**Kick-off: six-axis arc welding robot workcell**

Our dealers serve small fabricators who weld steel frames in batches and cannot find enough welders. They want a cell that arrives ready to place: robot arm, work table, welding source, control enclosure and a sign with the operating rules. We plan 150 a year, priced in the middle of the market.

**Work**
- Frames of 600 × 920 × 50 mm, up to 120 kg, worked 750 to 1,000 mm above the floor. One sample frame ships with each cell.
- MIG welding at 350 A, 35 % duty. Fit-up varies, so the torch must follow the real seam.
- Cables must not catch on fixtures. A knocked torch should cost minutes, not a wrist.

**Arm**
- 6 kg payload, 1,412 mm reach to the wrist centre.
- Axis speeds from waist to torch: 175, 175, 185, 330, 360 and 600 °/s.
- Waist travel at least 150° each way, wrist bend 110° each way from straight, torch rotation 300° each way.
- Repeatability ±0.1 mm.
- Tool face to ISO 9409-1-50-4-M6.

**Site**
- Indoor workshop with spatter, fume and grinding dust.
- Floor area 3.5 × 2.1 m, guards excluded; the dealer supplies those.
- Customers rearrange their shops. Arm and table must move without re-teaching, through a 1.5 m wide gate, on a 2 t fork truck with forks 110 × 50 mm at 700 mm centres.
- The dealer fits a bought controller, 500 deep, 700 wide and 950 mm high. It must be housed.

**Our shop**
We are steel fabricators and machinists. At this volume no hardened production tooling will pay back. Two fitters build each cell with hand tools and a hoist, so nothing may need a special press or rig once the arm is standing.

# The design

## What a 6 kg torch arm has to hold

I take the 6 kg as extra to the torch, its mount and the seam sensor, which weigh about 2.5 kg, and put its centre at the tool face. The hard case is the arm stretched level with the torch pointing ahead. The wire tip lies 632 mm from the wrist centre, so small angular errors in the wrist show at the weld.

The arc needs 350 × √0.35 = 207 A rms. In 50 mm² of copper that is 4.1 A/mm².

## Choices that set the layout

| Question | Chosen | Rejected, and why |
|---|---|---|
| Arm and table | One welded skid | Separate footings: every move would mean re-teaching |
| Torch cable | Through forearm and wrist | Outside the arm: 300° of rotation winds about 230 mm of cable round the 72 mm flange, as a loose loop over the fixtures |
| Wrist support | One side | A fork: about 268 mm wide at the tip against 188 mm |
| Wrist drives | Belt, then reducer | Reducer, then belt: 0.05 mm of play at the bend pulley's 22.9 mm radius moves the wire 1.4 mm; ahead of the 80:1 reducer it moves it 0.02 mm |
| Power through the waist | Thin strands | One 16 mm lead: at 7.5 diameters its fold is 240 mm tall, and the base has 156 mm |

Cabinet and welding source stand on their own platform, which keeps the skid 1,330 mm wide over its feet. The sign has its post and a blank 236 × 300 mm panel; the operating rules are still to be written.

## Six axes against their drives

The links are 160 mm forward, 580 mm up, then 645 mm forward and 190 mm up. Reach is 160 + 580 + √(645² + 190²) = 1,412 mm.

| Axis | Needed, N m (estimates) | Rated / peak | Motor and reduction | Reducer's rated torque |
|---|---|---|---|---|
| Waist | no gravity load | 460 / 1,200 | 1.5 kW, 121:1 | 490 |
| Shoulder | 454 | 460 / 1,200 | 1.5 kW, 121:1 | 490 |
| Elbow | 171 | 230 / 610 | 750 W, 121:1 | 245 |
| Roll | 30 | 72 / 210 | 400 W, belt 30:50, 50:1 | 76 |
| Bend | 29 | 31 / 74 | 150 W, belt 40:48, 80:1 | 34 |
| Twist | 5.4, with 6 kg 80 mm off axis | 6 / 20 | 100 W, belt 36:64, 30:1 | 15 |

The shoulder's rating is 4.77 × 121 × 0.8 = 462 N m. Stretched inertia is about 65 kg m², so the waist's peak torque reaches full speed in roughly 0.17 s. Waist, shoulder and elbow use cycloidal reducers. The wrist axes use hollow strain wave reducers. Each reducer's own bearing carries its link, and every motor has a brake.

The lower arm is a box of about 128 × 83 mm with 7 mm walls, thinning to about 5 mm where the draft takes it. At 1,200 N m it sees about 15 MPa, so stiffness governs.

## Getting current, gas and signals to the torch

At the waist the welding lead becomes five 10 mm² cores, a gas hose and a feeder lead. These and the motor leads, none over 7 mm, roll in two bundles round the reducer's post. The fold radius is 64 mm. Combined with the 103 mm track it is 1/√(1/64² + 1/103²) = 54 mm, or 7.8 diameters of the thickest lead.

Harness and welding lead then loop past shoulder and elbow, held at both ends. A small wire feeder sits behind the roll case, so only the last 0.94 m of cable carries wire. That cable passes a 30 mm sleeve on the roll axis and a 16.6 mm bush on the twist axis, and is free between forearm and wrist. A slip ring round it spares the sensor lead the torch's rotation.

A laminate flange separates the torch from the arm. Current returns through the bare table top.

## When something is hit

The torch hangs on a bought collision mount. Waist, shoulder and elbow end on polyurethane buffers just past the working travel; the three wrist axes have no hard stops. At the waist the stalled drive gives 1,200 / 0.127 = 9.4 kN. The steel stop's 16 × 20 mm stem bends over 28 mm at 310 MPa, under the 345 that S355 guarantees in 20 mm plate. A harder crash bends this part, which two screws hold under the turret.

## Pieces for 150 cells a year

| Pieces | Material | Process, and what it asks |
|---|---|---|
| Base, turret | Ductile iron | Sand cast, milled; 1.5° draft, 3 mm stock on most seats. Iron that yields suits the stops |
| Lower arm, elbow housing, forearm, wrist body, hood, junction box | Aluminium A356 | Sand cast, milled; room for cores and cutters |
| Roll case lid, roll belt cover, torch holder | 6061-T6 | Milled from plate or block |
| Sleeves, waist adapter | 6061-T6 | Turned |
| Forearm and wrist covers, cable guides | PA12 | Sintered powder; free shapes without moulds |
| Skid, pedestal, table, platform, sign post | S235 | Sawn or cut, welded; pedestal top faced after welding |
| Cabinet, sign panel, table panels | DC01 sheet | Laser cut, folded where needed, welded |
| Tool flange | 42CrMo4 | Turned |
| Insulating flange | Phenolic laminate | Turned |
| Waist stop | S355 | Laser cut |
| Frame clamps | S235 | Laser cut from 25 mm plate, drilled |
| Gaskets, entry seal | NBR, foam | Cut from sheet |

Motors, reducers, belts, shaft seals, connectors, torch, sensor, feeder and welding source are bought.

## Building it with two fitters

1. Weld the steelwork, and face and ream the pedestal top. Clamp the sample frame to the table.
2. Join turret, waist reducer and base on the bench, then bolt them to the pedestal.
3. Add the waist motor, shoulder drive and lower arm.
4. Build the roll gear into the elbow housing, and hang the housing on the arm.
5. Press the sleeves into forearm, wrist and flange on the bench, so pressing them loads no reducer.
6. Fit forearm, wrist, belts, cables and covers, then the torch and sensor.

Once the cables through its loop are unplugged, the roll belt comes out through a rear window with its motor, leaving the forearm in place. The encoder battery changes from outside. The main reducers have grease plugs.

## Check against the brief

| Target | Verdict |
|---|---|
| 6 kg at 1,412 mm | Reach met. Payload to be tested: the shoulder has about 1 % in hand, and the bend axis lets the payload's centre lie only about 30 mm beyond the tool face. The arm's parts must be weighed and both sums redone; if they fall short, those axes need larger drives |
| Axis speeds | To be tested. At top speed every motor runs above the 3,000 rpm of its rating, from 3,530 rpm at waist and shoulder to 5,760 rpm at the bend, so top speed is for short moves. The motors' permitted speed, and the torque left there, must be checked with their maker |
| Travel | Met by the joints: 165°, 130° and 360° each way. On the cabinet's side the waist turns that far only with the torch raised or drawn in |
| ±0.1 mm | To be tested |
| 350 A, 35 % | Missed for now: the copper carries 4.1 A/mm², but the welding lead can break where the shoulder and elbow loops bend it to 3.5 diameters. The thin strands' way through both loops must be worked out, with sleeves, clips, glands and the joint at the feeder. Heating in the waist bundle and in the loops' sleeves to be tested |
| Seam following, knocked torch, spatter, fume, dust | To be tested |
| Free cables | To be tested: the torch cable is free across the bend axis, and the shoulder and elbow loops lie outside the arm. So will the conduit from the user's wire drum, which is not part of the cell. Their sweep past the fixtures must be worked out as the loops are redrawn |
| Frame, 120 kg | Size and load met: top 700 × 1,000 mm, legs at 1.3 MPa, where S235 yields at 235. A loose frame could slide off when the skid is carried, so three welded stops locate it and four clamps hold it. At 10 N m an M8 screw pulls 10 / (0.2 × 0.008) = 6.25 kN, of which 27/57, or 3.0 kN, presses on the frame. With friction of 0.15 the four hold 1.8 kN sideways, 1.5 times the frame's weight. They stand 26 mm above the frame and end 70 mm short of its joints, clear of the torch. Loosened, they turn aside on their screws |
| Work height | Met: 870 mm table, 920 mm frame top |
| Floor area | Met for what stands on the floor: 3.07 × 1.83 m. The stretched arm swings beyond it, so the guards must stand further out |
| Gate and forks | Missed: the windows, 125 × 66 mm at 700 mm, fit the forks but lie in the long sides, so the truck carries the skid crosswise, 2.1 m wide. Only endwise, at 1.33 m, would it pass the gate. The five cross beams need such windows too; their strength and the welding lead's way past the forks must be worked out |
| 2 t truck | Met by estimate crosswise: even the whole cell, 1,450 kg with its centre 0.61 m out, makes 885 kg m, against 2,000 × 0.5 = 1,000 at the usual load centre. Endwise the skid's centre lies about 1 m out on the forks, over the middle cross beam. They must reach the fourth beam, 1.5 m in, or the skid can tip off, so their length and the truck's rating there must be checked |
| Move without re-teaching | One skid; to be tested |
| Controller | Space met: 592 × 795 × 1,110 mm inside. Its fixings, cable entries and filters for the open vents are not in the model yet. Filters must be sized for the controller's heat, and the dealer asked whether he will fit them |
| Tool face | Met: four M6 on a 50 mm circle, 63 mm rim, 31.5 mm bore, 6 mm dowel hole |
| No hardened tooling, hand assembly | Met; the shoulder's input seal and the torch mount's dowel go in with the arm standing, but are tapped in by hand |
| Middle price | Not costed; needs quotes for castings and bought units |

Trade-offs, and what they leave open:
- With the torch upright the wire reaches about 1,320 mm from the waist. The far rail's joints start at 1,392 mm and need the torch leant outward.
- At full wrist bend the torch cable closes to an estimated 74 mm radius, 4.6 diameters. It is a wear part, but its life is not shown: its maker must give the least radius for constant flexing. If that is larger, the bend's 130° must be cut toward the 110° asked.
- The shoulder and elbow loops bend to about 3.5 diameters and need a life test. A broken welding lead can start a fire, so the waist's thin strands must run on through both loops, in loose spatter-proof sleeves with larger clips: 3.5 × 16 / 6 = 9.3 diameters.
- The arm can reach the cabinet and table, so the dealer sets exclusion zones round both in the controller. They don't protect someone loading a frame, so a coded two-channel switch for the guards' gate and a reset button must come in the box; the model has neither yet. The dealer wires them to the controller's safeguard stop, an input that the controller must have. Opening the gate must stop arm and arc until someone resets them from outside the guards, with the whole cell in view. The dealer tests this before handover.

To be done next, since the model that follows has none of this yet:
1. Work out the endwise lift and redraw the skid.
2. Redraw the cable loops.
3. Add the cabinet's fixings, cable entries and filters, the gate switch and reset button, and the sign's operating rules.

All three hold up its release.

design.py (build123d, millimetres) builds the pieces and their assembly, and ends with product, the parts list, where each made piece names the folder of its shop programs. Its other words: bodies: what moves as one, the first standing still; joins: how the copies of a body hold; joints: a tree, each at 0 in the pose drawn; couples: gears, screws, belts and cables; cables: drawn only; order: each copy with the way it comes from, and how far; show: about six seconds of the product at work; stands: false if it is held, hung or bolted down; mounted: what a wall, door or bench holds; yearly: how many are made in a year; spec: the ratings, loads, sizes and flows of such a product; drives: what moves each axis; tools: tool points with their payload; tolerances: datums, sizes and fits that matter, by piece. Part 1 of 5:

FILE: design.py
"""Six-axis hollow-wrist arc welding robot, 6 kg at 1412 mm, in its workcell."""
import math
from collections import namedtuple
from functools import cache

from build123d import *


# ---------------------------------------------------------------- axes
FOOT_Z = 535  # robot foot above the floor
SHOULDER_X, SHOULDER_Z = 160, 435
ARM_L = 580  # shoulder to elbow
ROLL_Z = 190  # elbow to forearm axis
WRIST_X = 645  # elbow to wrist centre
FLANGE_Z = -232  # wrist centre to tool flange

# ---------------------------------------------------------------- shop practice
DRAFT, STOCK, LEAD, PLAY = 1.5, 3, 0.5, 0.04
SLOPE = math.tan(math.radians(DRAFT))
PITCH = {3: 0.5, 4: 0.7, 5: 0.8, 6: 1, 8: 1.25, 10: 1.5, 12: 1.75, 16: 2, 32: 1.5}  # M32 x 1.5 is the gland thread of EN 60423
CLEAR = {3: 3.4, 4: 4.5, 5: 5.5, 6: 6.6, 8: 9, 10: 11, 12: 13.5, 16: 18}
CAP_HEAD = {3: (5.5, 2.5), 4: (7, 3), 5: (8.5, 4), 6: (10, 5), 8: (13, 6), 10: (16, 8), 12: (18, 10), 16: (24, 14)}  # ISO 4762: head, key
WASHER = {5: (5.3, 10, 1), 6: (6.4, 12, 1.6), 8: (8.4, 16, 1.6), 10: (10.5, 20, 2)}  # ISO 7089
SHEET, GASKET, GASKET_SET = 2, 3, 2.4  # a gasket as cut, and squeezed by a fifth
FOAM_SET, SPACER_D = 2, 7  # a lid squeezes its foam gasket by a third, and stops on a steel ring at each screw
FOOT_DOWEL, OUTPUT_DOWEL, INDEX_PIN = (12, 24), (6, 16), (4, 12)  # ISO 2338: diameter, length

# ---------------------------------------------------------------- drives, as bought
Servo = namedtuple("Servo", "frame length flange pilot circle screw shaft reach key end_screw plug watts torque grams")
BIG_SERVO = Servo(100, 190, 10, 95, 115, 8, 19, 40, 6, 6, 38, 1500, 4.77, 5600)  # waist and shoulder
ELBOW_SERVO = Servo(80, 148, 8, 70, 90, 5, 19, 40, 6, 6, 14, 750, 2.39, 3100)
ROLL_SERVO = Servo(60, 128, 7, 50, 70, 4, 14, 30, 5, 5, 12, 400, 1.27, 1650)
BEND_SERVO = Servo(40, 116, 5, 30, 46, 3, 8, 25, 3, 3, 7, 150, 0.48, 780)
TWIST_SERVO = Servo(40, 100, 5, 30, 46, 3, 8, 25, 3, 3, 7, 100, 0.32, 650)
SERVO_PILOT_H, SERVO_SHOULDER = 2.5, 4
BRAKE_AT, ENCODER_AT, POWER_PLUG_AT, SIGNAL_PLUG_AT = 0.7, 0.83, 0.59, 0.915  # shares of a motor's length

Cycloid = namedtuple("Cycloid", "d flange circle screw pilot out out_d out_circle out_screw torque grams")
BIG_CYCLOID = Cycloid(176, 22, 160, 8, 142, 37, 120, 80, 10, 490, 8200)
ELBOW_CYCLOID = Cycloid(136, 20, 123, 6, 108, 34, 92, 64, 8, 245, 3900)
CYCLOID_RATIO, CASE_SCREWS, OUTPUT_SCREWS = 121, 12, 8
CYCLOID_PILOT_H, GREASE_ROOM, MOTOR_SETBACK = 20, 30, 58  # behind the seat of the case
O_RING_CORD, O_RING_GROOVE, O_RING_AT, OUTPUT_RING = 2, 1.6, 8, 46
INPUT_GEAR_L, INPUT_SEAL_AT = 78, 15

Wave = namedtuple("Wave", "size ratio d flange circle screw body depth out tail bore shaft out_d out_circle out_count out_screw in_d in_circle in_screw torque grams")
ROLL_WAVE = Wave(32, 50, 147, 11, 132, 5, 115, 32.5, 25, 39.5, 36, 44, 97, 72, 12, 5, 54, 45, 4, 76, 4300)
BEND_WAVE = Wave(20, 80, 95, 8, 84, 3, 74, 25.5, 19, 31.5, 21, 26, 62, 46, 8, 4, 34, 27.5, 3, 34, 1380)
TWIST_WAVE = Wave(25, 30, 93, 8, 86, 3, 78, 25, 21, 32, 41, 45, 66, 54, 8, 3, 52, 47, 3, 15, 1300)  # the large-bore kind that is sold for hollow wrists
WAVE_SCREWS, WAVE_INPUT_SCREWS, WAVE_PILOT_H = 12, 6, 3

BeltDrive = namedtuple("BeltDrive", "pitch cord back teeth length overhang web")  # HTD; overhang: from the motor's face to the middle of the belt
ROLL_BELT = BeltDrive(5, 0.57, 1.7, (30, 50), 440, 27.5, 7.5)
BEND_BELT = BeltDrive(3, 0.38, 1.3, (40, 48), 882, 11.5, 8)
TWIST_BELT = BeltDrive(3, 0.38, 1.3, (36, 64), 300, 21, 4)
BELT_W, PULLEY_W = 9, 11
INPUT_SEAL, SLEEVE_SEAL = (30, 47, 7), (35, 47, 7)  # DIN 3760
Buffer = namedtuple("Buffer", "d h screw stud")
WAIST_BUFFER, SHOULDER_BUFFER, ELBOW_BUFFER = Buffer(20, 10, 6, 7), Buffer(40, 30, 8, 12), Buffer(30, 20, 8, 12)
Lug = namedtuple("Lug", "wire screw hole palm t length tube bore barrel grams")
EARTH_LUG, RETURN_LUG = Lug(6, 6, 6.4, 10, 1.7, 23, 5.5, 3.8, 8, 2), Lug(50, 10, 10.5, 18.5, 2.6, 46, 12.4, 9.8, 18, 16)
TORCH_CABLE_D, CLIP_W, CLIP_T, CLIP_LINER, CLIP_SCREW = 16, 12, 0.8, 1.5, 14.5
HARNESS_D, WELDING_LEAD_D, LEAD_D, SENSOR_LEAD_D, GLAND_D = 16, 16, 6, 4, 32
BUNDLE_D, POWER_LEAD_D, SIGNAL_LEAD_D = 20, 7, 5  # only thin leads pass the waist, eight to a bundle, and loose between their clips
GREASE_TUBE_D, FITTING_H, FITTING_STUD, GREASE_PORT_L = 8, 20, 5.5, 16  # a port in a wall has a fitting inside and a plug outside


# ---------------------------------------------------------------- work planes, outlines and features
def top(z, x=0, y=0):
    return Plane((x, y, z), (1, 0, 0), (0, 0, 1))


def under(z, x=0, y=0):
    return Plane((x, y, z), (1, 0, 0), (0, 0, -1))


def right(y, x=0, z=0):
    return Plane((x, y, z), (1, 0, 0), (0, -1, 0))


def left(y, x=0, z=0):
    return Plane((x, y, z), (-1, 0, 0), (0, 1, 0))


def front(x, y=0, z=0):
    return Plane((x, y, z), (0, 1, 0), (1, 0, 0))


def rear(x, y=0, z=0):
    return Plane((x, y, z), (0, -1, 0), (-1, 0, 0))


def spun(plane, angle):
    return Plane(plane.location * Rot(0, 0, angle))


def polar(r, angle, x=0, y=0):
    return x + r * math.cos(math.radians(angle)), y + r * math.sin(math.radians(angle))


def bolt_circle(d, count, start=0):
    return [polar(d / 2, start + 360 * k / count) for k in range(count)]


def corners(w, h, x=0, y=0):
    return [(x + i * w / 2, y + j * h / 2) for i in (-1, 1) for j in (-1, 1)]


def from_behind(points):
    return [(-x, y, *r) for x, y, *r in points]


def from_below(points):
    return [(x, -y, *r) for x, y, *r in points]


def pulley_radii(b):
    return [teeth * b.pitch / (2 * math.pi) for teeth in b.teeth]


def belt_centres(b):
    small, large = pulley_radii(b)
    strands = b.length - math.pi * (small + large)
    return (strands + math.sqrt(strands ** 2 - 8 * (large - small) ** 2)) / 4


def outline(*points):
    """A face through corners (x, y) or (x, y, radius), counter-clockwise."""
    spots, runs = [Vector(p[0], p[1]) for p in points], []
    for k, spot in enumerate(spots):
        a, b = (spots[k - 1] - spot).normalized(), (spots[(k + 1) % len(spots)] - spot).normalized()
        if len(points[k]) > 2 and points[k][2]:
            r, half = points[k][2], math.acos(a.dot(b)) / 2
            runs.append([spot + a * (r / math.tan(half)), spot + (a + b).normalized() * (r / math.sin(half) - r), spot + b * (r / math.tan(half))])
        else:
            runs.append([spot])
    return closed(runs)


def hull(*circles):
    """The face inside a band round circles (x, y, radius), counter-clockwise."""
    leave = [math.degrees(math.atan2(b[1] - a[1], b[0] - a[0]) - math.acos((a[2] - b[2]) / math.dist(a[:2], b[:2]))) for a, b in zip(circles, circles[1:] + circles[:1])]
    return closed([[Vector(*polar(r, leave[k - 1] + share * ((leave[k] - leave[k - 1]) % 360), x, y)) for share in (0, 0.5, 1)] for k, (x, y, r) in enumerate(circles)])


def closed(runs):
    """Corners and three-point arcs, joined by straight lines."""
    edges = []
    for run, following in zip(runs, runs[1:] + runs[:1]):
        if len(run) == 3:
            edges.append(Edge.make_three_point_arc(*run))
        if (following[0] - run[-1]).length > 1e-6:
            edges.append(Edge.make_line(run[-1], following[0]))
    return Face(Wire(edges))


def rect(x0, x1, y0, y1, r=0):
    return outline((x0, y0, r), (x1, y0, r), (x1, y1, r), (x0, y1, r))


def centred(w, h, r=0, x=0, y=0):
    return rect(x - w / 2, x + w / 2, y - h / 2, y + h / 2, r)


def disc(d, x=0, y=0):
    return Face(Wire.make_circle(d / 2, top(0, x, y)))


def drafted(x0, x1, y0, y1, radii, parting=0):
    """A rounded section of a casting, widest at y = parting; the radii go counter-clockwise from (x0, y0)."""
    r = radii if isinstance(radii, tuple) else (radii,) * 4
    low, high = (parting - y0) * SLOPE, (y1 - parting) * SLOPE
    return outline((x0, parting), (x0 + low, y0, r[0]), (x1 - low, y0, r[1]), (x1, parting), (x1 - high, y1, r[2]), (x0 + high, y1, r[3]))


def eased(rows, step):
    """Rows at even steps, on curves through the given ones that never overshoot."""
    rates = [[(v - u) / (b[0] - a[0]) for u, v in zip(a, b)] for a, b in zip(rows, rows[1:])]
    slopes = [rates[0], *([2 * p * q / (p + q) if p * q > 0 else 0 for p, q in zip(a, b)] for a, b in zip(rates, rates[1:])), rates[-1]]
    count, out = round((rows[-1][0] - rows[0][0]) / step), []
    for i in range(count + 1):
        s = rows[0][0] + (rows[-1][0] - rows[0][0]) * i / count
        k = max(j for j in range(len(rows) - 1) if rows[j][0] <= s)
        h = rows[k + 1][0] - rows[k][0]
        t = (s - rows[k][0]) / h
        out.append([(1 + 2 * t) * (1 - t) ** 2 * a + t * (1 - t) ** 2 * h * p + t * t * (3 - 2 * t) * b + t * t * (t - 1) * h * q
                    for a, b, p, q in zip(rows[k], rows[k + 1], slopes[k], slopes[k + 1])])
    return out


def pad(plane, shape, height, taper=0, mode=Mode.ADD):
    extrude(plane * shape, height, dir=plane.z_dir, taper=taper, mode=mode)


def cut(plane, shape, height):
    pad(plane, shape, height, mode=Mode.SUBTRACT)


def turned(profile, plane=Plane.XY, mode=Mode.ADD):
    """Revolves corners (radius, height) about the plane's normal."""
    revolve(plane.location * (Plane.XZ * outline(*profile)), Axis(plane.origin, plane.z_dir), mode=mode)


def ridge(plane, height):
    """Trims a casting's stock to a flat roof over the plane, with its crest along x in the parting."""
    pad(Plane(plane.origin - plane.x_dir * 400, -plane.z_dir, plane.x_dir), drafted(-height, 400, -400, 400, 0), 800, mode=Mode.INTERSECT)


def rod(d, z0, z1, mode=Mode.ADD):
    pad(top(z0), disc(d), z1 - z0, mode=mode)


def pierce(plane, points, d, depth):
    """Round holes from the plane down into the piece."""
    extrude([plane * disc(d, *p) for p in points], depth, dir=-plane.z_dir, mode=Mode.SUBTRACT)


# A machined feature lies on a plane whose normal points out of the metal.
Facing = namedtuple("Facing", "plane shape stock", defaults=(STOCK,))
Pocket = namedtuple("Pocket", "plane shape depth")
Bore = namedtuple("Bore", "plane d depth lead", defaults=(LEAD,))
Spigot = namedtuple("Spigot", "plane d depth stock")  # milled round the outside
BackFacing = namedtuple("BackFacing", "plane d depth")  # cut through a bore, on the far side of a wall; its normal points the way that the cutter leaves
Drilled = namedtuple("Drilled", "plane points d depth")
Sunk = namedtuple("Sunk", "plane points d depth")
Reamed = namedtuple("Reamed", "plane points d depth")
Tapped = namedtuple("Tapped", "plane points d depth through spare", defaults=(False, 2))  # spare: pitches drilled past the tap in a blind hole
CENTRE = [(0, 0)]


def zero_hole(plane):
    """One on each side of a joint: they are in line, and take the two pins of the mastering gauge, when the axis stands at zero"""
    return Reamed(plane, CENTRE, 3, 5)


def buffer_thread(plane, buffer):
    return Tapped(plane, CENTRE, buffer.screw, buffer.stud + 2)


def pin_holes(plane, points, pin):
    return Reamed(plane, points, pin[0], pin[1] / 2 + 1)


def tap_drill(thread):
    """Diameter and depth of the hole that a thread is tapped in."""
    return thread.d - PITCH[thread.d], thread.depth + (0 if thread.through else thread.spare * PITCH[thread.d])


def machine(features):
    for f in features.values():
        if isinstance(f, Facing):
            cut(f.plane, f.shape, f.stock + 1)
        elif isinstance(f, Pocket):
            cut(f.plane, f.shape, -f.depth)
        elif isinstance(f, Spigot):
            turned([(f.d / 2, -f.depth), (f.d / 2 + f.stock, -f.depth), (f.d / 2 + f.stock, 0), (f.d / 2, 0)], f.plane, Mode.SUBTRACT)
        elif isinstance(f, BackFacing):
            cut(f.plane, disc(f.d), -f.depth)
        elif isinstance(f, Bore):
            mouth = [(f.d / 2, -f.lead), (f.d / 2 + f.lead, 0)] if f.lead else [(f.d / 2, 0)]
            turned([(0, -f.depth), (f.d / 2, -f.depth), *mouth, (0, 0)], f.plane, Mode.SUBTRACT)
        else:
            pierce(f.plane, f.points, f.d, f.depth)
            if isinstance(f, Tapped) and not f.through:
                pierce(f.plane, f.points, *tap_drill(f))


def plate(shape, thickness, holes=(), windows=(), features=None):
    """A flat piece on z = 0; holes are (points, diameter)."""
    with BuildPart() as piece:
        pad(Plane.XY, shape, thickness)
        for points, d in holes:
            pierce(top(thickness), points, d, thickness)
        for window in windows:
            cut(Plane.XY, window, thickness)
        machine(features or {})
    return piece.part


Section = namedtuple("Section", "w h wall length")


def bar(s):
    """A sawn length along z: hollow section to EN 10219, or solid if it has no wall."""
    with BuildPart() as piece:
        pad(Plane.XY, centred(s.w, s.h, 2 * s.wall), s.length)
        if s.wall:
            cut(Plane.XY, centred(s.w - 2 * s.wall, s.h - 2 * s.wall, s.wall), s.length)
    return piece.part


# ---------------------------------------------------------------- skid and pedestal
SKID_L, SKID_W, SKID_X, DECK_Z, DECK_T = 2000, 1220, 590, 150, 25
GRID_D, GRID_PITCH, GRID_COUNT = 50, (135, 148), (15, 8)
DECK_SLOT = (140, 80, 40, 1215 - SKID_X, -490)
BEAM_H, BEAM_T, FORK_SPAN, FORK_WINDOW = 100, 12, 700, (125, 66, 12)
CROSS_BEAM = Section(50, BEAM_H, 4, SKID_W - 2 * BEAM_T)
CROSS_BEAM_X = (-975, -470, 0, 470, 975)
SKID_FOOT, SKID_FOOT_SPAN, ANCHOR_D = 150, (1950, 1180), 14
PEDESTAL_FOOT, PEDESTAL_TOP, PEDESTAL_T, PEDESTAL_BOLT_PITCH = 600, 400, 30, 250
PEDESTAL_TOP_T = 28  # faced after welding
COLUMN = Section(250, 250, 8, FOOT_Z - DECK_Z - PEDESTAL_T - PEDESTAL_TOP_T)
PEDESTAL_BOLTS = [(i * PEDESTAL_BOLT_PITCH, j * PEDESTAL_BOLT_PITCH) for i in (-1, 0, 1) for j in (-1, 0, 1) if i or j]
FOOT_BOLTS = corners(300, 300)
FOOT_DOWELS = bolt_circle(350, 2, 45)

# ---------------------------------------------------------------- table and workpiece
TABLE_X, TABLE_TOP, TABLE_T = 1192, (700, 1000), 20
LEG_SPAN, LOW_RAIL_Z, PANEL_INSET = (460, 720), 80, 7
TABLE_LEG = Section(40, 40, 3, 700)
LONG_RAIL, SHORT_RAIL = (TABLE_LEG._replace(length=span - TABLE_LEG.w) for span in LEG_SPAN[::-1])
RAIL_Z = (DECK_Z + LOW_RAIL_Z, DECK_Z + TABLE_LEG.length - TABLE_LEG.w / 2)
PANEL_H = RAIL_Z[1] - RAIL_Z[0] - TABLE_LEG.w
TAB_L, TAB_W, TAB_T, TAB_HOLE = 50, 28, 8, 34
TAB_AT = corners(LEG_SPAN[0], LEG_SPAN[1] - TABLE_LEG.w, TABLE_X)
TABLE_BOLTS = corners(LEG_SPAN[0], LEG_SPAN[1] - TABLE_LEG.w - 2 * TAB_HOLE, TABLE_X)
TABLE_TOP_Z = DECK_Z + TABLE_LEG.length + TABLE_T
FRAME_W, FRAME_CROSS_Y = 600, 165
FRAME_RAIL = Section(100, 50, 0, 920)
FRAME_Z = TABLE_TOP_Z + FRAME_RAIL.h / 2
FRAME_END, FRAME_CROSS = (Section(w, FRAME_RAIL.h, 0, FRAME_W - 2 * FRAME_RAIL.w) for w in (30, 80))
FRAME_STOP, FRAME_STOP_Y = Section(12, 30, 0, 60), 200  # two beside the near rail, and one at the right end
FRAME_CLAMP_W, FRAME_CLAMP_T, FRAME_CLAMP_HEEL, FRAME_CLAMP_TOE, FRAME_CLAMP_GAP = 25, 18, (21, 33), 45, 15  # heel, toe and the frame's edge are measured from the screw, on which a loosened clamp turns aside
FRAME_CLAMP_SCREWS = corners(FRAME_W + 2 * FRAME_CLAMP_GAP, 600)

DECK_CUTS = {
    "pedestal threads": Tapped(top(DECK_T, -SKID_X), PEDESTAL_BOLTS, 16, DECK_T, True),
    "table threads": Tapped(top(DECK_T, -SKID_X), TABLE_BOLTS, 8, DECK_T, True),
}
RETURN_HOLE = (SKID_X + 5 * GRID_PITCH[0], 3.5 * GRID_PITCH[1])  # the return lead rises behind the table
SUPPLY_HOLE = (SKID_X - 6 * GRID_PITCH[0], 2.5 * GRID_PITCH[1])  # the welding lead rises behind the pedestal
TABLE_TOP_CUTS = {
    "return thread": Tapped(under(0, RETURN_HOLE[0] - TABLE_X, 410), CENTRE, 10, 14, spare=1.5),
    "clamp threads": Tapped(top(TABLE_T), FRAME_CLAMP_SCREWS, 8, TABLE_T, True),
}
FRAME_CLAMP_CUTS = {"screw hole": Drilled(left(FRAME_RAIL.h + FRAME_CLAMP_T, 0, FRAME_CLAMP_W / 2), CENTRE, CLEAR[8], FRAME_CLAMP_T)}
PEDESTAL_FOOT_CUTS = {"bolt holes": Drilled(top(PEDESTAL_T), PEDESTAL_BOLTS, CLEAR[16], PEDESTAL_T)}
PEDESTAL_TIES = corners(70, 70)
PEDESTAL_CLAMPS = {  # tie rods through these and the foot's vent hold the pedestal on the mill
    "clamp seats": Sunk(top(PEDESTAL_T), PEDESTAL_TIES, 14, 8),
    "clamp holes": Drilled(top(PEDESTAL_T), PEDESTAL_TIES, CLEAR[6], PEDESTAL_T),
}
PEDESTAL_TOP_CUTS = {
    "robot seat": Facing(top(PEDESTAL_TOP_T), centred(PEDESTAL_TOP, PEDESTAL_TOP), PEDESTAL_T - PEDESTAL_TOP_T),
    "robot threads": Tapped(top(PEDESTAL_TOP_T), FOOT_BOLTS, 16, PEDESTAL_TOP_T, True),
    "dowel holes": pin_holes(top(PEDESTAL_TOP_T), FOOT_DOWELS, FOOT_DOWEL),
}


def make_skid_deck():
    taken = [*PEDESTAL_BOLTS, *TABLE_BOLTS, *corners(*LEG_SPAN, TABLE_X), *((SKID_X + DECK_SLOT[3] + k * 45, DECK_SLOT[4] - 20) for k in (-1, 1))]
    grid = [(p.position.X, p.position.Y) for p in GridLocations(*GRID_PITCH, *GRID_COUNT)]
    free = [(x, y) for x, y in grid if all(math.dist((x + SKID_X, y), spot) > GRID_D for spot in taken)]
    return plate(centred(SKID_L, SKID_W, 3), DECK_T, [(free, GRID_D)], [centred(*DECK_SLOT)], DECK_CUTS)


def make_skid_side():
    return plate(centred(SKID_L, BEAM_H), BEAM_T, windows=[centred(*FORK_WINDOW, k * FORK_SPAN / 2) for k in (-1, 1)])


def make_skid_cross_beam():
    return bar(CROSS_BEAM)


def make_skid_foot():
    return plate(centred(SKID_FOOT, SKID_FOOT, 8), DECK_T, [(corners(84, 84), 20)])


def make_pedestal_foot():
    return plate(centred(PEDESTAL_FOOT, PEDESTAL_FOOT, 55), PEDESTAL_T, [(CENTRE, 120)], features=PEDESTAL_FOOT_CUTS)  # vent


def make_pedestal_column():
    return bar(COLUMN)


def make_pedestal_top():
    seats = PEDESTAL_CLAMPS["clamp seats"]
    with BuildPart() as cap:
        add(plate(centred(PEDESTAL_TOP, PEDESTAL_TOP, 35), PEDESTAL_T, [(CENTRE, 60)], features={**PEDESTAL_CLAMPS, **PEDESTAL_TOP_CUTS}))  # vent
        for spot in seats.points:  # the seats end in the drill's point
            turned([(0, -0.3 * seats.d), (seats.d / 2, 0), (0, 0)], top(PEDESTAL_T - seats.depth, *spot), Mode.SUBTRACT)
    return cap.part


def make_table_top():
    return plate(centred(*TABLE_TOP, 3), TABLE_T, features=TABLE_TOP_CUTS)  # bare, to take the welding current from the workpiece


def make_table_leg():
    return bar(TABLE_LEG)


def make_table_long_rail():
    return bar(LONG_RAIL)


def make_table_short_rail():
    return bar(SHORT_RAIL)


def make_table_long_panel():
    return plate(centred(LONG_RAIL.length, PANEL_H), SHEET)


def make_table_short_panel():
    return plate(centred(SHORT_RAIL.length, PANEL_H), SHEET)


def make_table_tab():
    return plate(outline((0, -TAB_W / 2), (TAB_L, -TAB_W / 2, 8), (TAB_L, TAB_W / 2, 8), (0, TAB_W / 2)), TAB_T, [([(TAB_HOLE, 0)], CLEAR[8])])


def make_frame_rail():
    return bar(FRAME_RAIL)


def make_frame_end_bar():
    return bar(FRAME_END)


def make_frame_cross_bar():
    return bar(FRAME_CROSS)


def make_frame_stop():
    return bar(FRAME_STOP)


def make_frame_clamp():
    low, high, (heel, back) = FRAME_RAIL.h, FRAME_RAIL.h + FRAME_CLAMP_T, FRAME_CLAMP_HEEL
    hook = outline((heel, 0), (back, 0), (back, high, 6), (-FRAME_CLAMP_TOE, high, 6), (-FRAME_CLAMP_TOE, low), (heel, low, 3))
    return plate(hook, FRAME_CLAMP_W, features=FRAME_CLAMP_CUTS)


# ---------------------------------------------------------------- platform, cabinet, welding source and sign
PLATFORM_AT, PLATFORM, PLATFORM_Z, PLATFORM_T = (-890, -60), (820, 1480), 170, 20
PLATFORM_SLOT = (80, 180, 40, 300, 430)
PLATFORM_CABLE_HOLE = (-20, -230)
PLATFORM_FOOT, FLOOR_PLATE_T = 125, 15
PLATFORM_LEG = Section(80, 80, 4, PLATFORM_Z - PLATFORM_T - FLOOR_PLATE_T)
PLATFORM_LEGS = [(PLATFORM_AT[0] + i * 322, PLATFORM_AT[1] + j * 645) for i in (-1, 1) for j in (-1, 0, 1)]
CABINET_AT, CABINET_D, CABINET_W, CABINET_H = (-922, 248), 600, 800, 1210
CABINET_LIFT, CABINET_FOOT, CABINET_LIP, CABINET_T = 95, 120, 30, 2.5
CABINET_BODY_H, CABINET_INNER_W = CABINET_H - CABINET_LIFT, CABINET_W - 2 * CABINET_T
CABINET_SCREWS = [(y, k * (CABINET_BODY_H / 2 - 19)) for y in (-330, 0, 330) for k in (-1, 1)]
CABINET_REAR, CLINCH_HOLE, CABINET_BOLT_SPAN = rear(CABINET_T - CABINET_D / 2), 6.4, 460
CABINET_CUTS = {"nut holes": Drilled(CABINET_REAR, CABINET_SCREWS, CLINCH_HOLE, CABINET_T)}
PLATFORM_CUTS = {"cabinet threads": Tapped(top(PLATFORM_T, -PLATFORM_AT[0], -PLATFORM_AT[1]), corners(CABINET_BOLT_SPAN, CABINET_W - CABINET_FOOT, *CABINET_AT), 8, PLATFORM_T, True)}
PLATFORM_FOOT_CUTS = {"anchor holes": Drilled(top(FLOOR_PLATE_T), corners(100, 100), CLEAR[8], FLOOR_PLATE_T)}
SOURCE_AT, SOURCE_L, SOURCE_W, SOURCE_H, SOURCE_LIFT, SOURCE_BEVEL = (-860, -530), 510, 300, 450, 78, (72, 135)
SIGN_AT, SIGN_FOOT, SIGN_Z, SIGN_TILT, SIGN_PANEL, SIGN_RIM = (1652, 875), 235, 940, 60, (236, 300), 20
SIGN_POST = Section(80, 80, 3, SIGN_Z - FLOOR_PLATE_T - SHEET / math.cos(math.radians(SIGN_TILT)))


def make_platform_deck():
    return plate(centred(*PLATFORM, 3), PLATFORM_T, [([PLATFORM_CABLE_HOLE], GRID_D)], [centred(*PLATFORM_SLOT)], PLATFORM_CUTS)


def make_deck_bush():
    r, bore, collar = GRID_D / 2 - 0.4, 19, 3
    with BuildPart() as bush:  # keeps the welding cables off a deck's cut edge
        turned([(bore + 2, -DECK_T - 2), (r - 1, -DECK_T - 2), (r, -DECK_T - 1), (r, 0), (r + 4, 0), (r + 4, collar), (bore + 2, collar), (bore, collar - 2), (bore, -DECK_T)])
    return bush.part


def make_platform_leg():
    return bar(PLATFORM_LEG)


def make_platform_foot():
    return plate(centred(PLATFORM_FOOT, PLATFORM_FOOT, 6), FLOOR_PLATE_T, [(CENTRE, 20)], features=PLATFORM_FOOT_CUTS)  # vent


def make_cabinet_side():
    t = CABINET_T
    with BuildPart() as side:
        pad(front(-CABINET_D / 2), outline((0, 0, 2 * t), (CABINET_FOOT, 0), (CABINET_FOOT, t), (t, t, t), (t, CABINET_H), (0, CABINET_H)), CABINET_D)
        pierce(top(t), [(k * CABINET_BOLT_SPAN / 2, CABINET_FOOT / 2) for k in (-1, 1)], CLEAR[8] + 1, t)
    return side.part


def make_cabinet_shell():
    t, x0, x1, z = CABINET_T, CABINET_T - CABINET_D / 2, CABINET_D / 2, CABINET_BODY_H / 2
    edge = right(CABINET_INNER_W / 2)
    with BuildPart() as shell:  # floor, front and roof, with two lips for the back
        pad(edge, rect(x0, x1, -z, z, 2 * t), CABINET_INNER_W)
        cut(edge, rect(x0 + t, x1 - t, t - z, z - t, t), CABINET_INNER_W)
        cut(edge, rect(x0 - t, 0, CABINET_LIP - z, z - CABINET_LIP), CABINET_INNER_W)
        machine(CABINET_CUTS)
    return shell.part


def make_cabinet_back():
    vents = [centred(200, 8, 4, x, k * (330 + 20 * row)) for x in (-140, 140) for k in (-1, 1) for row in range(5)]
    return plate(centred(CABINET_INNER_W - 2, CABINET_BODY_H, 3), CABINET_T, [(CABINET_SCREWS, CLEAR[6])], vents)


def make_welding_source():
    x, (bevel_x, bevel_z) = SOURCE_L / 2, SOURCE_BEVEL
    with BuildPart() as source:
        pad(right(SOURCE_W / 2), outline((-x, SOURCE_LIFT), (x, SOURCE_LIFT), (x, SOURCE_H - bevel_z), (x - bevel_x, SOURCE_H), (-x, SOURCE_H)), SOURCE_W)
        for spot in corners(360, 215, -18):
            pad(Plane.XY, centred(48, 48, 4, *spot), SOURCE_LIFT)
    return source.part


def make_sign_foot():
    return plate(centred(SIGN_FOOT, SIGN_FOOT, 8), FLOOR_PLATE_T, [(corners(165, 165) + CENTRE, ANCHOR_D + 1)])


def make_sign_post():
    with BuildPart() as post:
        add(bar(SIGN_POST._replace(length=SIGN_POST.length + SIGN_POST.w)))
        split(bisect_by=Plane(Pos(0, 0, SIGN_POST.length) * Rot(0, SIGN_TILT, 0)), keep=Keep.BOTTOM)
    return post.part


SIGN_RELIEF = 2 * SHEET + 0.5


def make_sign_panel():
    with BuildPart() as tray:  # the face is z = 0, with four rims folded back
        for plane, across, along in ((Plane.XZ, *SIGN_PANEL), (Plane.YZ, *SIGN_PANEL[::-1])):
            a, t = across / 2, SHEET
            fold = outline((-a, -SIGN_RIM), (t - a, -SIGN_RIM), (t - a, -t, t), (a - t, -t, t), (a - t, -SIGN_RIM), (a, -SIGN_RIM), (a, 0, 2 * t), (-a, 0, 2 * t))
            extrude(plane * fold, along / 2 - SIGN_RELIEF, both=True)
    return tray.part


# ---------------------------------------------------------------- seats that the three main joints share
def case_seat(plane, gear):
    return {
        "reducer pilot": Bore(plane, gear.pilot, GREASE_ROOM, 1),
        "reducer threads": Tapped(plane, bolt_circle(gear.circle, CASE_SCREWS, 15), gear.screw, 2 * gear.screw),
    }


def grease_room(plane, gear):
    """The hollow that is cast under a reducer's pilot bore."""
    r = gear.pilot / 2 - STOCK
    turned([(0, -GREASE_ROOM - 1), (r - 1.2, -GREASE_ROOM - 1, 4), (r, 10), (0, 10)], plane, Mode.SUBTRACT)


def motor_seat(plane, motor, plugs):
    floor = SERVO_PILOT_H + 0.5
    return {
        "motor pilot": Bore(plane, motor.pilot, floor),
        "input bore": Bore(plane.offset(-floor), INPUT_SEAL[0] + 6, MOTOR_SETBACK - GREASE_ROOM - floor, 0),
        "seal seat": Bore(plane.offset(-floor), INPUT_SEAL[1], INPUT_SEAL_AT - floor),
        "motor threads": Tapped(plane, bolt_circle(motor.circle, 4, 45), motor.screw, 2 * motor.screw + 2),
        "grease ports": Drilled(plane, plugs, 5, MOTOR_SETBACK - GREASE_ROOM),
        "plug threads": Tapped(plane, plugs, 8, 11),
    }


def output_seat(plane, gear, pin_angle=90):
    return {
        "dowel hole": pin_holes(plane.offset(-OUTPUT_PILOT_H), [polar(gear.out_circle / 2, pin_angle)], OUTPUT_DOWEL),
        "output pilot": Bore(plane, gear.out_d, OUTPUT_PILOT_H),
        "output ring seat": Bore(plane.offset(-OUTPUT_PILOT_H), OUTPUT_RING + 2 * O_RING_CORD, O_RING_GROOVE, 0),
        "output holes": Drilled(plane.offset(-OUTPUT_PILOT_H), bolt_circle(gear.out_circle, OUTPUT_SCREWS, 22.5), CLEAR[gear.out_screw], OUTPUT_WEB + STOCK),
    }


# ---------------------------------------------------------------- base; origin under the waist axis
OUTPUT_PILOT_H, OUTPUT_WEB = 4, 16
DRUM_R, DRUM_H, DRUM_WALL, BASE_FLOOR, BASE_PARTING = 157, 165, 9, 12, 15
BOX_X, BOX_W, BOX_TOP, BOX_WALL, BOX_BLEND = -266, 260, 157, 11, 60
LUG_T, LUG_R = 20, 24
WAIST_SEAT_Z = 136
POST_R, POST_TOP = 72, WAIST_SEAT_Z - BIG_CYCLOID.out + OUTPUT_PILOT_H  # carries the reducer
POST_CEILING = POST_TOP - OUTPUT_PILOT_H - OUTPUT_WEB
STOP_LUG = ((116, -8.5, 3), (145, -15, 6), (141, -40), (DRUM_R, -40), (DRUM_R, 40), (141, 40), (145, 15, 6), (116, 8.5, 3))  # stops the waist, outside the cables' way
STOP_LUG_TOP, STOP_SHELF_X, STOP_SHELF_Z, STOP_ROOT_R = 139, 115, (95, 113), 4  # it stands on a shelf that spreads a crash over the drum's wall
WAIST_SEAL_D, WAIST_SEAL_Z = 296, 160  # seat of a V-ring VL-300, whose lip runs on the turret
LOOP_R, LOOP_CLIP_AT = 103, -148  # one bundle rolls round the right of the post and one round its left, in a trough that is open all round
LOOP_CLIP_Z, LOOP_CLIP_SCREW = BUNDLE_D / 2 + CLIP_LINER + CLIP_T, 17
LOOP_CLIP_FACES = [Plane(Rot(0, 0, side * LOOP_CLIP_AT) * Pos(LOOP_R, 0, BASE_FLOOR) * Rot(0, 0, 180)) for side in (1, -1)]
REST_AT, REST_Z, REST_W, REST_T = 138, 137, 22, 6  # angle of the loop rest's legs, and height, width and thickness of its shelf
REST_LEG_OUT, REST_LEG_W, REST_KNEE, REST_FOOT_T, REST_SCREW = 14, 14, 86, 5, 27  # the legs stand outside the lower runs, and lean in under the waist stop's way
REST_FACES = [Plane(Rot(0, 0, side * REST_AT) * Pos(LOOP_R, 0, BASE_FLOOR)) for side in (1, -1)]
REST_SCREWS, REST_PEGS = ([polar(LOOP_R + out, side * REST_AT) for side in (1, -1)] for out in (REST_SCREW, REST_LEG_OUT + REST_T / 2))
REST_PEG_D = 4
BOX_GLAND_FACE, GREASE_OUT_FACE = (Plane(Pos(x, BOX_W / 2, BASE_PARTING) * Rot(DRAFT, 0, 0) * left(0, 0, z - BASE_PARTING).location) for x, z in ((-200, 50), (-168, 100)))
GALLERY_FACE, GALLERY_D, GALLERY_END = rear(-POST_R - 2, 0, 90), 6.75, -10  # the waist's spent grease leaves from under the reducer
PLUG_BLOCK_SCREWS, BASE_BLOCK_FACE = [(0, -41), (0, 41)], top(BASE_PARTING + BOX_WALL, -215, -15)
BOX_FACE = rear(BOX_X, 0, (BASE_PARTING + BOX_TOP) / 2)
BOX_MOUTH, BOX_PLATE, BOX_PLATE_T = (216, 104, 12), (250, 138, 6), 3
BOX_SCREWS = [(x, z) for x in (-110, 0, 110) for z in (-61, 61)]
HATCH_FACE, HATCH, HATCH_MOUTH, HATCH_SCREWS = top(BOX_TOP + 1, -222), (66, 190, 8), (38, 150, 10), corners(50, 172) + corners(50, 58)
BASE_CUTS = {
    "foot": Facing(under(0), centred(360, 360)),
    "screw seat": Bore(under(POST_CEILING - STOCK - 1), 100, STOCK + 1, 0),
    "foot holes": Drilled(under(0), FOOT_BOLTS, CLEAR[16], LUG_T + STOCK),
    "foot dowel holes": pin_holes(under(0), from_below(FOOT_DOWELS), FOOT_DOWEL),
    "rim": Facing(top(DRUM_H), disc(2 * DRUM_R)),
    "seal seat": Spigot(top(DRUM_H), WAIST_SEAL_D, DRUM_H - WAIST_SEAL_Z, DRUM_WALL),
    "post top": Bore(top(POST_TOP + STOCK), 2 * POST_R + 6, STOCK, 0),
    **output_seat(top(POST_TOP), BIG_CYCLOID, -90),
    "bolt seats": Sunk(top(LUG_T + STOCK), FOOT_BOLTS, 32, STOCK),
    "grease outlet": Drilled(top(POST_TOP - OUTPUT_PILOT_H - O_RING_GROOVE), [(GALLERY_END - 4, 0)], 6, 7),
    "hatch pad": Facing(HATCH_FACE, centred(HATCH[0] + 6, HATCH[1] + 6)),
    "hatch": Pocket(HATCH_FACE, centred(*HATCH_MOUTH), BOX_WALL + 2),
    "hatch threads": Tapped(HATCH_FACE, HATCH_SCREWS, 4, 7.5),
    "box face": Facing(BOX_FACE, centred(BOX_W + 4, BOX_TOP - BASE_PARTING + 4), 2 * STOCK),
}
BASE_JIG_CUTS = {
    "plate threads": Tapped(BOX_FACE, BOX_SCREWS, 5, 9),
    "earth thread": Tapped(top(BASE_PARTING + BOX_WALL, HATCH_FACE.origin.X, 48), CENTRE, EARTH_LUG.screw, BOX_WALL, True),  # under the hatch, on a spot left bare
    "plug threads": Tapped(BASE_BLOCK_FACE, PLUG_BLOCK_SCREWS, 4, BOX_WALL, True),
    **{f"clip thread {k}": Tapped(face, [(LOOP_CLIP_SCREW, 0)], 5, BASE_FLOOR, True) for k, face in enumerate(LOOP_CLIP_FACES, 1)},
    "rest threads": Tapped(top(BASE_FLOOR), REST_SCREWS, 5, BASE_FLOOR, True),
    "peg holes": Drilled(top(BASE_FLOOR), REST_PEGS, CLEAR[REST_PEG_D], BASE_FLOOR),
    "gland thread": Tapped(BOX_GLAND_FACE, CENTRE, GLAND_D, 14, True),
    "gallery": Drilled(GALLERY_FACE, CENTRE, GALLERY_D, GALLERY_END - GALLERY_FACE.origin.X),
    "gallery thread": Tapped(GALLERY_FACE, CENTRE, 8, 8, True),
    "grease port": Tapped(GREASE_OUT_FACE, CENTRE, 8, GREASE_PORT_L, True),
    "zero hole": zero_hole(front(DRUM_R - 3.5, 0, 150)),
}
BASE_DRAINS = Drilled(under(5), bolt_circle(220, 6, 30), 6.6, BASE_FLOOR - 5)


@cache
def base_form():
    reach, rim = math.hypot(*FOOT_BOLTS[0]), DRUM_H + STOCK
    flare = math.acos((BOX_W / 2 + BOX_BLEND) / (DRUM_R - 0.2 + BOX_BLEND))  # the box's sides blend into the drum
    knee = BOX_BLEND * math.tan(flare / 2) - (BOX_W / 2 + BOX_BLEND) * math.tan(flare), BOX_W / 2
    flank = [(BOX_X - 2 * STOCK, BOX_W / 2, 8), (*knee, BOX_BLEND), polar(BOX_BLEND * math.tan(flare / 2), math.degrees(flare), *knee)]
    with BuildPart() as form:
        turned([(0, -STOCK), (DRUM_R - 0.5, -STOCK), (DRUM_R, BASE_PARTING), (DRUM_R - (rim - BASE_PARTING) * SLOPE, rim), (0, rim)])
        pad(top(BASE_PARTING), outline(*from_below(flank), *flank[::-1]), BOX_TOP - BASE_PARTING, DRAFT)
        pad(top(BOX_TOP, HATCH_FACE.origin.X), centred(HATCH[0] + 4, HATCH[1] + 4, HATCH[2] + 2), STOCK + 1, DRAFT)
        for angle in range(45, 360, 90):  # four lugs, each between two ribs
            spoke = Plane((0, 0, BASE_PARTING), (*polar(1, angle), 0), (0, 0, 1))
            lug = hull((135, 0, 48), (reach, 0, LUG_R))
            pad(spoke, lug, LUG_T + STOCK - BASE_PARTING, 2)
            pad(Plane(spoke.origin, spoke.x_dir, (0, 0, -1)), lug, BASE_PARTING + STOCK, 2)
            for k in (-1, 1):
                rib = Plane(spoke.location * Pos(140, k * 40, 4) * Rot(0, 0, -k * 17))
                loft([rib * rect(0, 58, -6, 6, 3), rib.offset(42) * rect(2, 14, -4, 4, 3)], ruled=True)
        for spot in BASE_DRAINS.points:
            pad(BASE_DRAINS.plane, disc(22, *spot), 5 + STOCK, -20, Mode.SUBTRACT)
    return form.part


@cache
def base_room():
    """The hollow of the post, the cable trough round it, and the inside of the connector box."""
    r, rim = DRUM_R - DRUM_WALL, DRUM_H + STOCK
    with BuildPart() as stop:
        pad(top(STOP_SHELF_Z[0]), rect(POST_R, 2 * DRUM_R, -DRUM_R, DRUM_R), STOP_SHELF_Z[1] - STOP_SHELF_Z[0])
        pad(top(STOP_SHELF_Z[1]), outline(*STOP_LUG), STOP_LUG_TOP - STOP_SHELF_Z[1])
        fillet(stop.faces().filter_by(Plane.XY).sort_by(Axis.Z)[1].inner_wires()[0].edges(), STOP_ROOT_R)
        split(bisect_by=front(STOP_SHELF_X))
    with BuildPart() as room:
        turned([(POST_R + 2, BASE_FLOOR, 6), (r, BASE_FLOOR, 6), (r - rim * SLOPE, rim), (0, rim), (0, POST_TOP + STOCK), (POST_R, POST_TOP + STOCK)])
        pad(top(BASE_PARTING + BOX_WALL), outline((BOX_X + 14, -116, 8), (-72, -116), (-100, 0), (-72, 116), (BOX_X + 14, 116, 8)), BOX_TOP - BASE_PARTING - 2 * BOX_WALL)
        pad(BOX_FACE.offset(-20), centred(*BOX_MOUTH), 30)
        add(stop.part, mode=Mode.SUBTRACT)
        cut(GALLERY_FACE, disc(20), -6)  # bosses of the grease line
        cut(GREASE_OUT_FACE, disc(22), -GREASE_PORT_L)
        turned([(0, -STOCK), (58, -STOCK), (55, POST_CEILING - STOCK, 4), (0, POST_CEILING - STOCK)])
    return room.part


def make_base():
    with BuildPart() as base:
        add(base_form())
        add(base_room(), mode=Mode.SUBTRACT)
        machine({"drains": BASE_DRAINS, **BASE_CUTS, **BASE_JIG_CUTS})
        turned([(0, 0), (GALLERY_D / 2, 0), (GALLERY_D / 2, 1), (0, 1 + 0.3 * GALLERY_D)], front(GALLERY_END, 0, GALLERY_FACE.origin.Z), Mode.SUBTRACT)  # the gallery ends in the drill's point
    return base.part


def make_loop_rest():
    inner, outer, toe, high = REST_LEG_OUT, REST_LEG_OUT + REST_T, REST_SCREW + REST_LEG_W / 2, REST_Z - REST_T - BASE_FLOOR
    leg = outline((inner, 0), (toe, 0), (toe, REST_FOOT_T, 1), (outer, REST_FOOT_T, 2), (outer, REST_KNEE, 9), (4, high), (-4, high), (inner, REST_KNEE - 2, 3))
    with BuildPart() as rest:  # carries the upper run of either bundle over the grease line and the other bundle
        with BuildSketch(top(REST_Z)):
            SlotArc(Edge.make_circle(LOOP_R, start_angle=REST_AT, end_angle=360 - REST_AT), REST_W)
        extrude(amount=-REST_T)
        fillet(rest.edges().group_by(Axis.Z)[-1], REST_T - 2)
        for face in REST_FACES:
            pad(Plane(face.location * right(REST_LEG_W / 2).location), leg, REST_LEG_W)
        pierce(top(BASE_FLOOR + REST_FOOT_T), REST_SCREWS, CLEAR[5], REST_FOOT_T)
        for spot in REST_PEGS:
            pad(top(BASE_FLOOR), disc(REST_PEG_D, *spot), -REST_PEG_D)
        chamfer(rest.edges().group_by(Axis.Z)[0], LEAD)
    return rest.part


Socket = namedtuple("Socket", "shell poles at d flange pitch")  # MIL-DTL-5015; the shells differ, so that neither plug goes into the other's socket
POWER_SOCKET, SIGNAL_SOCKET = SOCKETS = Socket(28, 37, (-76, 0), 42, 51, 39.7), Socket(24, 24, (76, 0), 35, 44.5, 34.9)
SOCKET_FLANGE_T = 3
BOARD, BOARD_T, BOARD_SCREWS, STANDOFF_H = (84, 70, 3), 1.6, corners(74, 60), 10
BATTERY_BOX, BATTERY_BOX_H, BATTERY_LID_T, CELL = (34, 80, 5), 22, 3, (14.5, 50.5)
BATTERY_BOX_SCREWS, BATTERY_NECK = [(0, -34), (0, 34)], (12, 0, 16)
BOARD_PLUGS = {"controller": (10, 22), "waist": (27.5, -22), "shoulder": (8, -22), "arm": (-19, -22), "cell": (-26, 0)}

BOX_PLATE_CUTS = {
    "socket threads": Tapped(top(BOX_PLATE_T), [p for s in SOCKETS for p in corners(s.pitch, s.pitch, *s.at)], 3, BOX_PLATE_T, True),
    "standoff threads": Tapped(top(BOX_PLATE_T), BOARD_SCREWS, 3, BOX_PLATE_T, True),
}


def make_connector_plate():
    return plate(centred(*BOX_PLATE), BOX_PLATE_T, [(BOX_SCREWS, CLEAR[5]), *(([s.at], s.d + 0.5) for s in SOCKETS)], features=BOX_PLATE_CUTS)


def make_connector_gasket():
    return plate(centred(*BOX_PLATE), GASKET, [(BOX_SCREWS, CLEAR[5])], [centred(*BOX_MOUTH)])


def make_battery_hatch():
    return plate(centred(*HATCH), SHEET, [(HATCH_SCREWS, CLEAR[4]), (BATTERY_BOX_SCREWS, CLEAR[3]), ([BATTERY_NECK[1:]], BATTERY_NECK[0] + 0.5)])


def make_hatch_gasket():
    return plate(centred(*HATCH), GASKET, [(HATCH_SCREWS, SPACER_D)], [centred(*HATCH_MOUTH)])


def make_encoder_board():
    return plate(centred(*BOARD), BOARD_T, [(BOARD_SCREWS, 3.2)])


# ---------------------------------------------------------------- turret; origin as the base
DISC_R, DISC_Z, TURRET_FLOOR, TURRET_WALL = 176, 168, 186, 9
ADAPTER_T, ADAPTER_NECK = 38, 140
ADAPTER_PORT, GREASE_IN_FACE = (0, 61), left(140, 40, 240)  # fresh grease comes in over the waist reducer, by a line from the turret's left wall
CHEEK_R, SHOULDER_SEAT_Y = 97, -55
SHOULDER_SEAT = right(SHOULDER_SEAT_Y, SHOULDER_X, SHOULDER_Z)
SHOULDER_MOTOR_FACE = left(SHOULDER_SEAT_Y + MOTOR_SETBACK, SHOULDER_X, SHOULDER_Z)
TUB_ROWS = [(-146, -106, 96, 182, 290), (-88, -160, 140, 180, 297), (0, -184, 152, 177, 300), (88, -160, 140, 180, 297), (140, -106, 96, 182, 276)]  # y, x0, x1, z0, z1
NECK_ROWS = [(184, 70, 170, -84, 50, 22), (290, 66, 204, -74, 32, 18), (350, 80, 228, -60, 16, 11), (415, 100, 251, -52, 5, 4)]  # z, x0, x1, y0, y1, corner
NECK_ROOM_ROWS = [(196, 82, 163, -72, 38, 14), (290, 78, 193, -63, 21, 10), (326, 88, 207, -53, 11, 8)]
HOOD_Z, HOOD_SEAT, HOOD_MOUTH = 302, (-190, 61, -89, 89, (45, 8, 8, 45)), (-152, 54, -62, 62, 12)
HOOD_SCREWS = [(x, k * 81.5) for x in (-125, -40, 45) for k in (-1, 1)]
GUIDE_FACE, GUIDE, GUIDE_L, GUIDE_EAR_T = under(DISC_Z, -LOOP_R), (24, 66, 11), 33, 3
GUIDE_SCREWS = [polar(LOOP_R + LOOP_CLIP_SCREW, side * LOOP_CLIP_AT, LOOP_R) for side in (1, -1)]  # each also holds a bundle's upper clip under the ear
GUIDE_CLIP_FACES = [Plane(Rot(0, 0, side * LOOP_CLIP_AT) * under(DISC_Z - GUIDE_EAR_T, LOOP_R).location) for side in (1, -1)]
WAIST_STOP_FACE, WAIST_STOP_SCREWS = under(DISC_Z, -127), [(0, -22), (0, 22)]  # its buffers meet the base's lug at 167 degrees each way
WAIST_STOP_T, WAIST_STOP_BAR, WAIST_STOP_STEM, WAIST_BUFFER_DROP = 20, (64, 12), (16, 51), 40
SHOULDER_STOP_Y, STOP_BOSS_Y = -114, (-92, -136)
ShoulderStop = namedtuple("ShoulderStop", "r lug touch")  # radius, angle of the lug's face from the upright arm, and the shoulder's angle at which they meet
SHOULDER_STOPS = ShoulderStop(158, -47, -78), ShoulderStop(125, 27, 138)
REAR_STOP_BOSS, ROOF_RIB = ((22, 280), (72, 275), (70, 340, 4), (25, 308, 4)), (-62, -46, 284, 302, 4)


def buffer_face(stop):
    """The seat of a buffer that stands square to the way of its lug."""
    tip = Pos(SHOULDER_X, SHOULDER_STOP_Y, SHOULDER_Z) * Rot(0, stop.lug + stop.touch, 0) * Pos(0, 0, stop.r)
    return Plane(tip * Rot(0, -math.copysign(90, stop.touch), 0)).offset(-SHOULDER_BUFFER.h)


def beside(face, y):
    """The plane at y, seen from the right, whose x is the face's normal."""
    return Plane((face.origin.X, y, face.origin.Z), face.z_dir, (0, -1, 0))


SHOULDER_BUFFER_FACES = dict(zip(("rear", "front"), map(buffer_face, SHOULDER_STOPS)))
EYE_FACES = [top(276, 96, -110), top(283, -76, 112)]
LEAD_GLAND_FACE = top(277, 0, 112)
ZERO_BOSS_L, ZERO_PIN_AT, ZERO_PIN_D = 50, (0, 103), 8  # the mastering pin passes this boss into the lower arm
TURRET_CUTS = {
    "underside": Facing(under(DISC_Z), disc(2 * DISC_R + 4), 6),
    "adapter pilot": Bore(under(DISC_Z), BIG_CYCLOID.d, WAIST_SEAT_Z + ADAPTER_T - DISC_Z),
    "motor way": Bore(under(WAIST_SEAT_Z + ADAPTER_T), ADAPTER_NECK + 2, 27, 0),
    "waist threads": Tapped(under(WAIST_SEAT_Z + ADAPTER_T), bolt_circle(BIG_CYCLOID.circle, CASE_SCREWS, 15), BIG_CYCLOID.screw, 26, True),
    "guide seat": Pocket(GUIDE_FACE, centred(*GUIDE), GUIDE_L),
    "guide threads": Tapped(GUIDE_FACE, GUIDE_SCREWS, 5, 9),
    "stop threads": Tapped(WAIST_STOP_FACE, WAIST_STOP_SCREWS, 10, TURRET_FLOOR - DISC_Z, True),
    "reducer face": Bore(SHOULDER_SEAT.offset(9), BIG_CYCLOID.d + 6, 9, 0),
    **case_seat(SHOULDER_SEAT, BIG_CYCLOID),
    "motor face": Bore(SHOULDER_MOTOR_FACE.offset(13), 146, 13, 0),
    **motor_seat(SHOULDER_MOTOR_FACE, BIG_SERVO, [(-62, 0), (62, 0)]),
    **{f"{end} buffer seat": Pocket(beside(face, STOP_BOSS_Y[1] - 1), rect(0, 24, -37, 37, 11), STOP_BOSS_Y[0] - STOP_BOSS_Y[1] + 2) for end, face in SHOULDER_BUFFER_FACES.items()},
    "zero hole": Reamed(right(-ZERO_BOSS_L, SHOULDER_X, SHOULDER_Z), [ZERO_PIN_AT], ZERO_PIN_D, ZERO_BOSS_L),
    "front eye seat": Sunk(EYE_FACES[0].offset(22), CENTRE, 46, 22),
    "rear eye seat": Sunk(EYE_FACES[1].offset(16), CENTRE, 42, 16),
    "gland seat": Sunk(LEAD_GLAND_FACE.offset(21), CENTRE, 44, 21),
    "gland thread": Tapped(LEAD_GLAND_FACE, CENTRE, GLAND_D, 12, True),
}
TURRET_JIG_CUTS = {
    "hood threads": Tapped(top(HOOD_Z), HOOD_SCREWS, 5, 9),
    **{f"{end} buffer thread": buffer_thread(face, SHOULDER_BUFFER) for end, face in SHOULDER_BUFFER_FACES.items()},
    "front eye thread": Tapped(EYE_FACES[0], CENTRE, 12, 24),
    "rear eye thread": Tapped(EYE_FACES[1], CENTRE, 12, 24),
    "grease port": Tapped(GREASE_IN_FACE, CENTRE, 8, GREASE_PORT_L, True),
    "waist zero hole": zero_hole(front(DISC_R, 0, 176)),
}


def tub_sections(wall):
    for k, (y, x0, x1, z0, z1) in enumerate(TUB_ROWS):
        y += wall * ((k == 0) - (k == len(TUB_ROWS) - 1))
        x0, x1, z0, z1 = x0 + wall, x1 - wall, TURRET_FLOOR if wall else z0, z1 - wall
        yield right(y) * outline((x0, z0, 4), (x1, z0, 4), (x1, z1 - 38, 24 - wall), (x1 - 62, z1, 40 - wall), (x0, z1, 26 - wall))


@cache
def turret_form():
    face, back = -SHOULDER_SEAT_Y + STOCK, -SHOULDER_SEAT_Y - MOTOR_SETBACK - STOCK
    with BuildPart() as form:
        turned([(0, DISC_Z - 8), (DISC_R, DISC_Z - 8), (DISC_R, 190, 4), (0, 200)])
        ridge(under(DISC_Z), 6)
        loft(list(tub_sections(0)), ruled=True)
        loft([top(z) * drafted(*row) for z, *row in NECK_ROWS])
        turned([(0, back), (76, back), (78, 0), (77.5, 1), (0, 1)], right(0, SHOULDER_X, SHOULDER_Z))  # motor pad
        turned([(0, -2), (CHEEK_R - 3, -2), (CHEEK_R, 0), (CHEEK_R - face * SLOPE, face, 3), (0, face)], right(0, SHOULDER_X, SHOULDER_Z))
        grease_room(SHOULDER_SEAT, BIG_CYCLOID)
        x, y, z = EYE_FACES[0].origin
        pad(right(-50, x, z), rect(-22, 22, -42, STOCK + 2, 5), -y - 32, DRAFT)  # boss of the front eye bolt
        pad(right(0, SHOULDER_X, SHOULDER_Z + CHEEK_R), centred(30, 30, 5), ZERO_BOSS_L, 2)
        pad(right(STOP_BOSS_Y[0]), outline(*REAR_STOP_BOSS), STOP_BOSS_Y[0] - STOP_BOSS_Y[1], DRAFT)
        pad(beside(SHOULDER_BUFFER_FACES["front"], -56), rect(-34, 4, -24, 24, 5), -56 - STOP_BOSS_Y[1], DRAFT)
        pad(right(HOOD_SEAT[2] + 4), rect(*ROOF_RIB), 58, 3)
        pad(top(HOOD_Z - 16), drafted(*HOOD_SEAT), 16)
    return form.part


@cache
def turret_room():
    with BuildPart() as room:
        loft(list(tub_sections(TURRET_WALL)), ruled=True)
        loft([top(z) * drafted(*row) for z, *row in NECK_ROOM_ROWS], ruled=True)
        turned([(0, DISC_Z), (100, DISC_Z), (92, 200, 4), (0, 200)], mode=Mode.SUBTRACT)  # ring for the waist screws
        cut(top(HOOD_Z - 18), rect(HOOD_SEAT[0], HOOD_SEAT[1], HOOD_SEAT[2] - 2, HOOD_SEAT[3] + 2), 18)
        for face, depth in ((top(290, 56, SHOULDER_STOP_Y), 26), (EYE_FACES[0], 36), (EYE_FACES[1], 34), (LEAD_GLAND_FACE, 12)):  # bosses under the roof
            cut(face.offset(-depth), disc(50), 70)
        cut(GREASE_IN_FACE, disc(22), -GREASE_PORT_L)
        pad(top(HOOD_Z - 30), rect(*HOOD_MOUTH), 30)
        rod(ADAPTER_NECK - 4, DISC_Z - 10, 210)
    return room.part


def make_turret():
    with BuildPart() as turret:
        add(turret_form())
        add(turret_room(), mode=Mode.SUBTRACT)
        machine(TURRET_CUTS)
        machine(TURRET_JIG_CUTS)
    return turret.part


ADAPTER_SEAT = motor_seat(top(MOTOR_SETBACK), BIG_SERVO, [ADAPTER_PORT])
ADAPTER_CUTS = {
    "case holes": Drilled(top(ADAPTER_T), bolt_circle(BIG_CYCLOID.circle, CASE_SCREWS, 15), CLEAR[BIG_CYCLOID.screw], ADAPTER_T),
    **{name: f for name, f in ADAPTER_SEAT.items() if not isinstance(f, Bore)},
}


def waist_adapter_blank():
    r, neck = (BIG_CYCLOID.d - 3 * PLAY) / 2, ADAPTER_NECK / 2
    with BuildPart() as blank:
        turned([(0, 0), (r, 0), (r, ADAPTER_T - 1), (r - 1, ADAPTER_T), (neck, ADAPTER_T, 0.4), (neck, MOTOR_SETBACK - 1), (neck - 1, MOTOR_SETBACK), (0, MOTOR_SETBACK)])
        machine({"reducer pilot": case_seat(under(0), BIG_CYCLOID)["reducer pilot"], **{name: f for name, f in ADAPTER_SEAT.items() if isinstance(f, Bore)}})
    return blank.part


def make_waist_adapter():
    with BuildPart() as adapter:  # closes the waist's grease room and carries its motor
        add(waist_adapter_blank())
        machine(ADAPTER_CUTS)
    return adapter.part
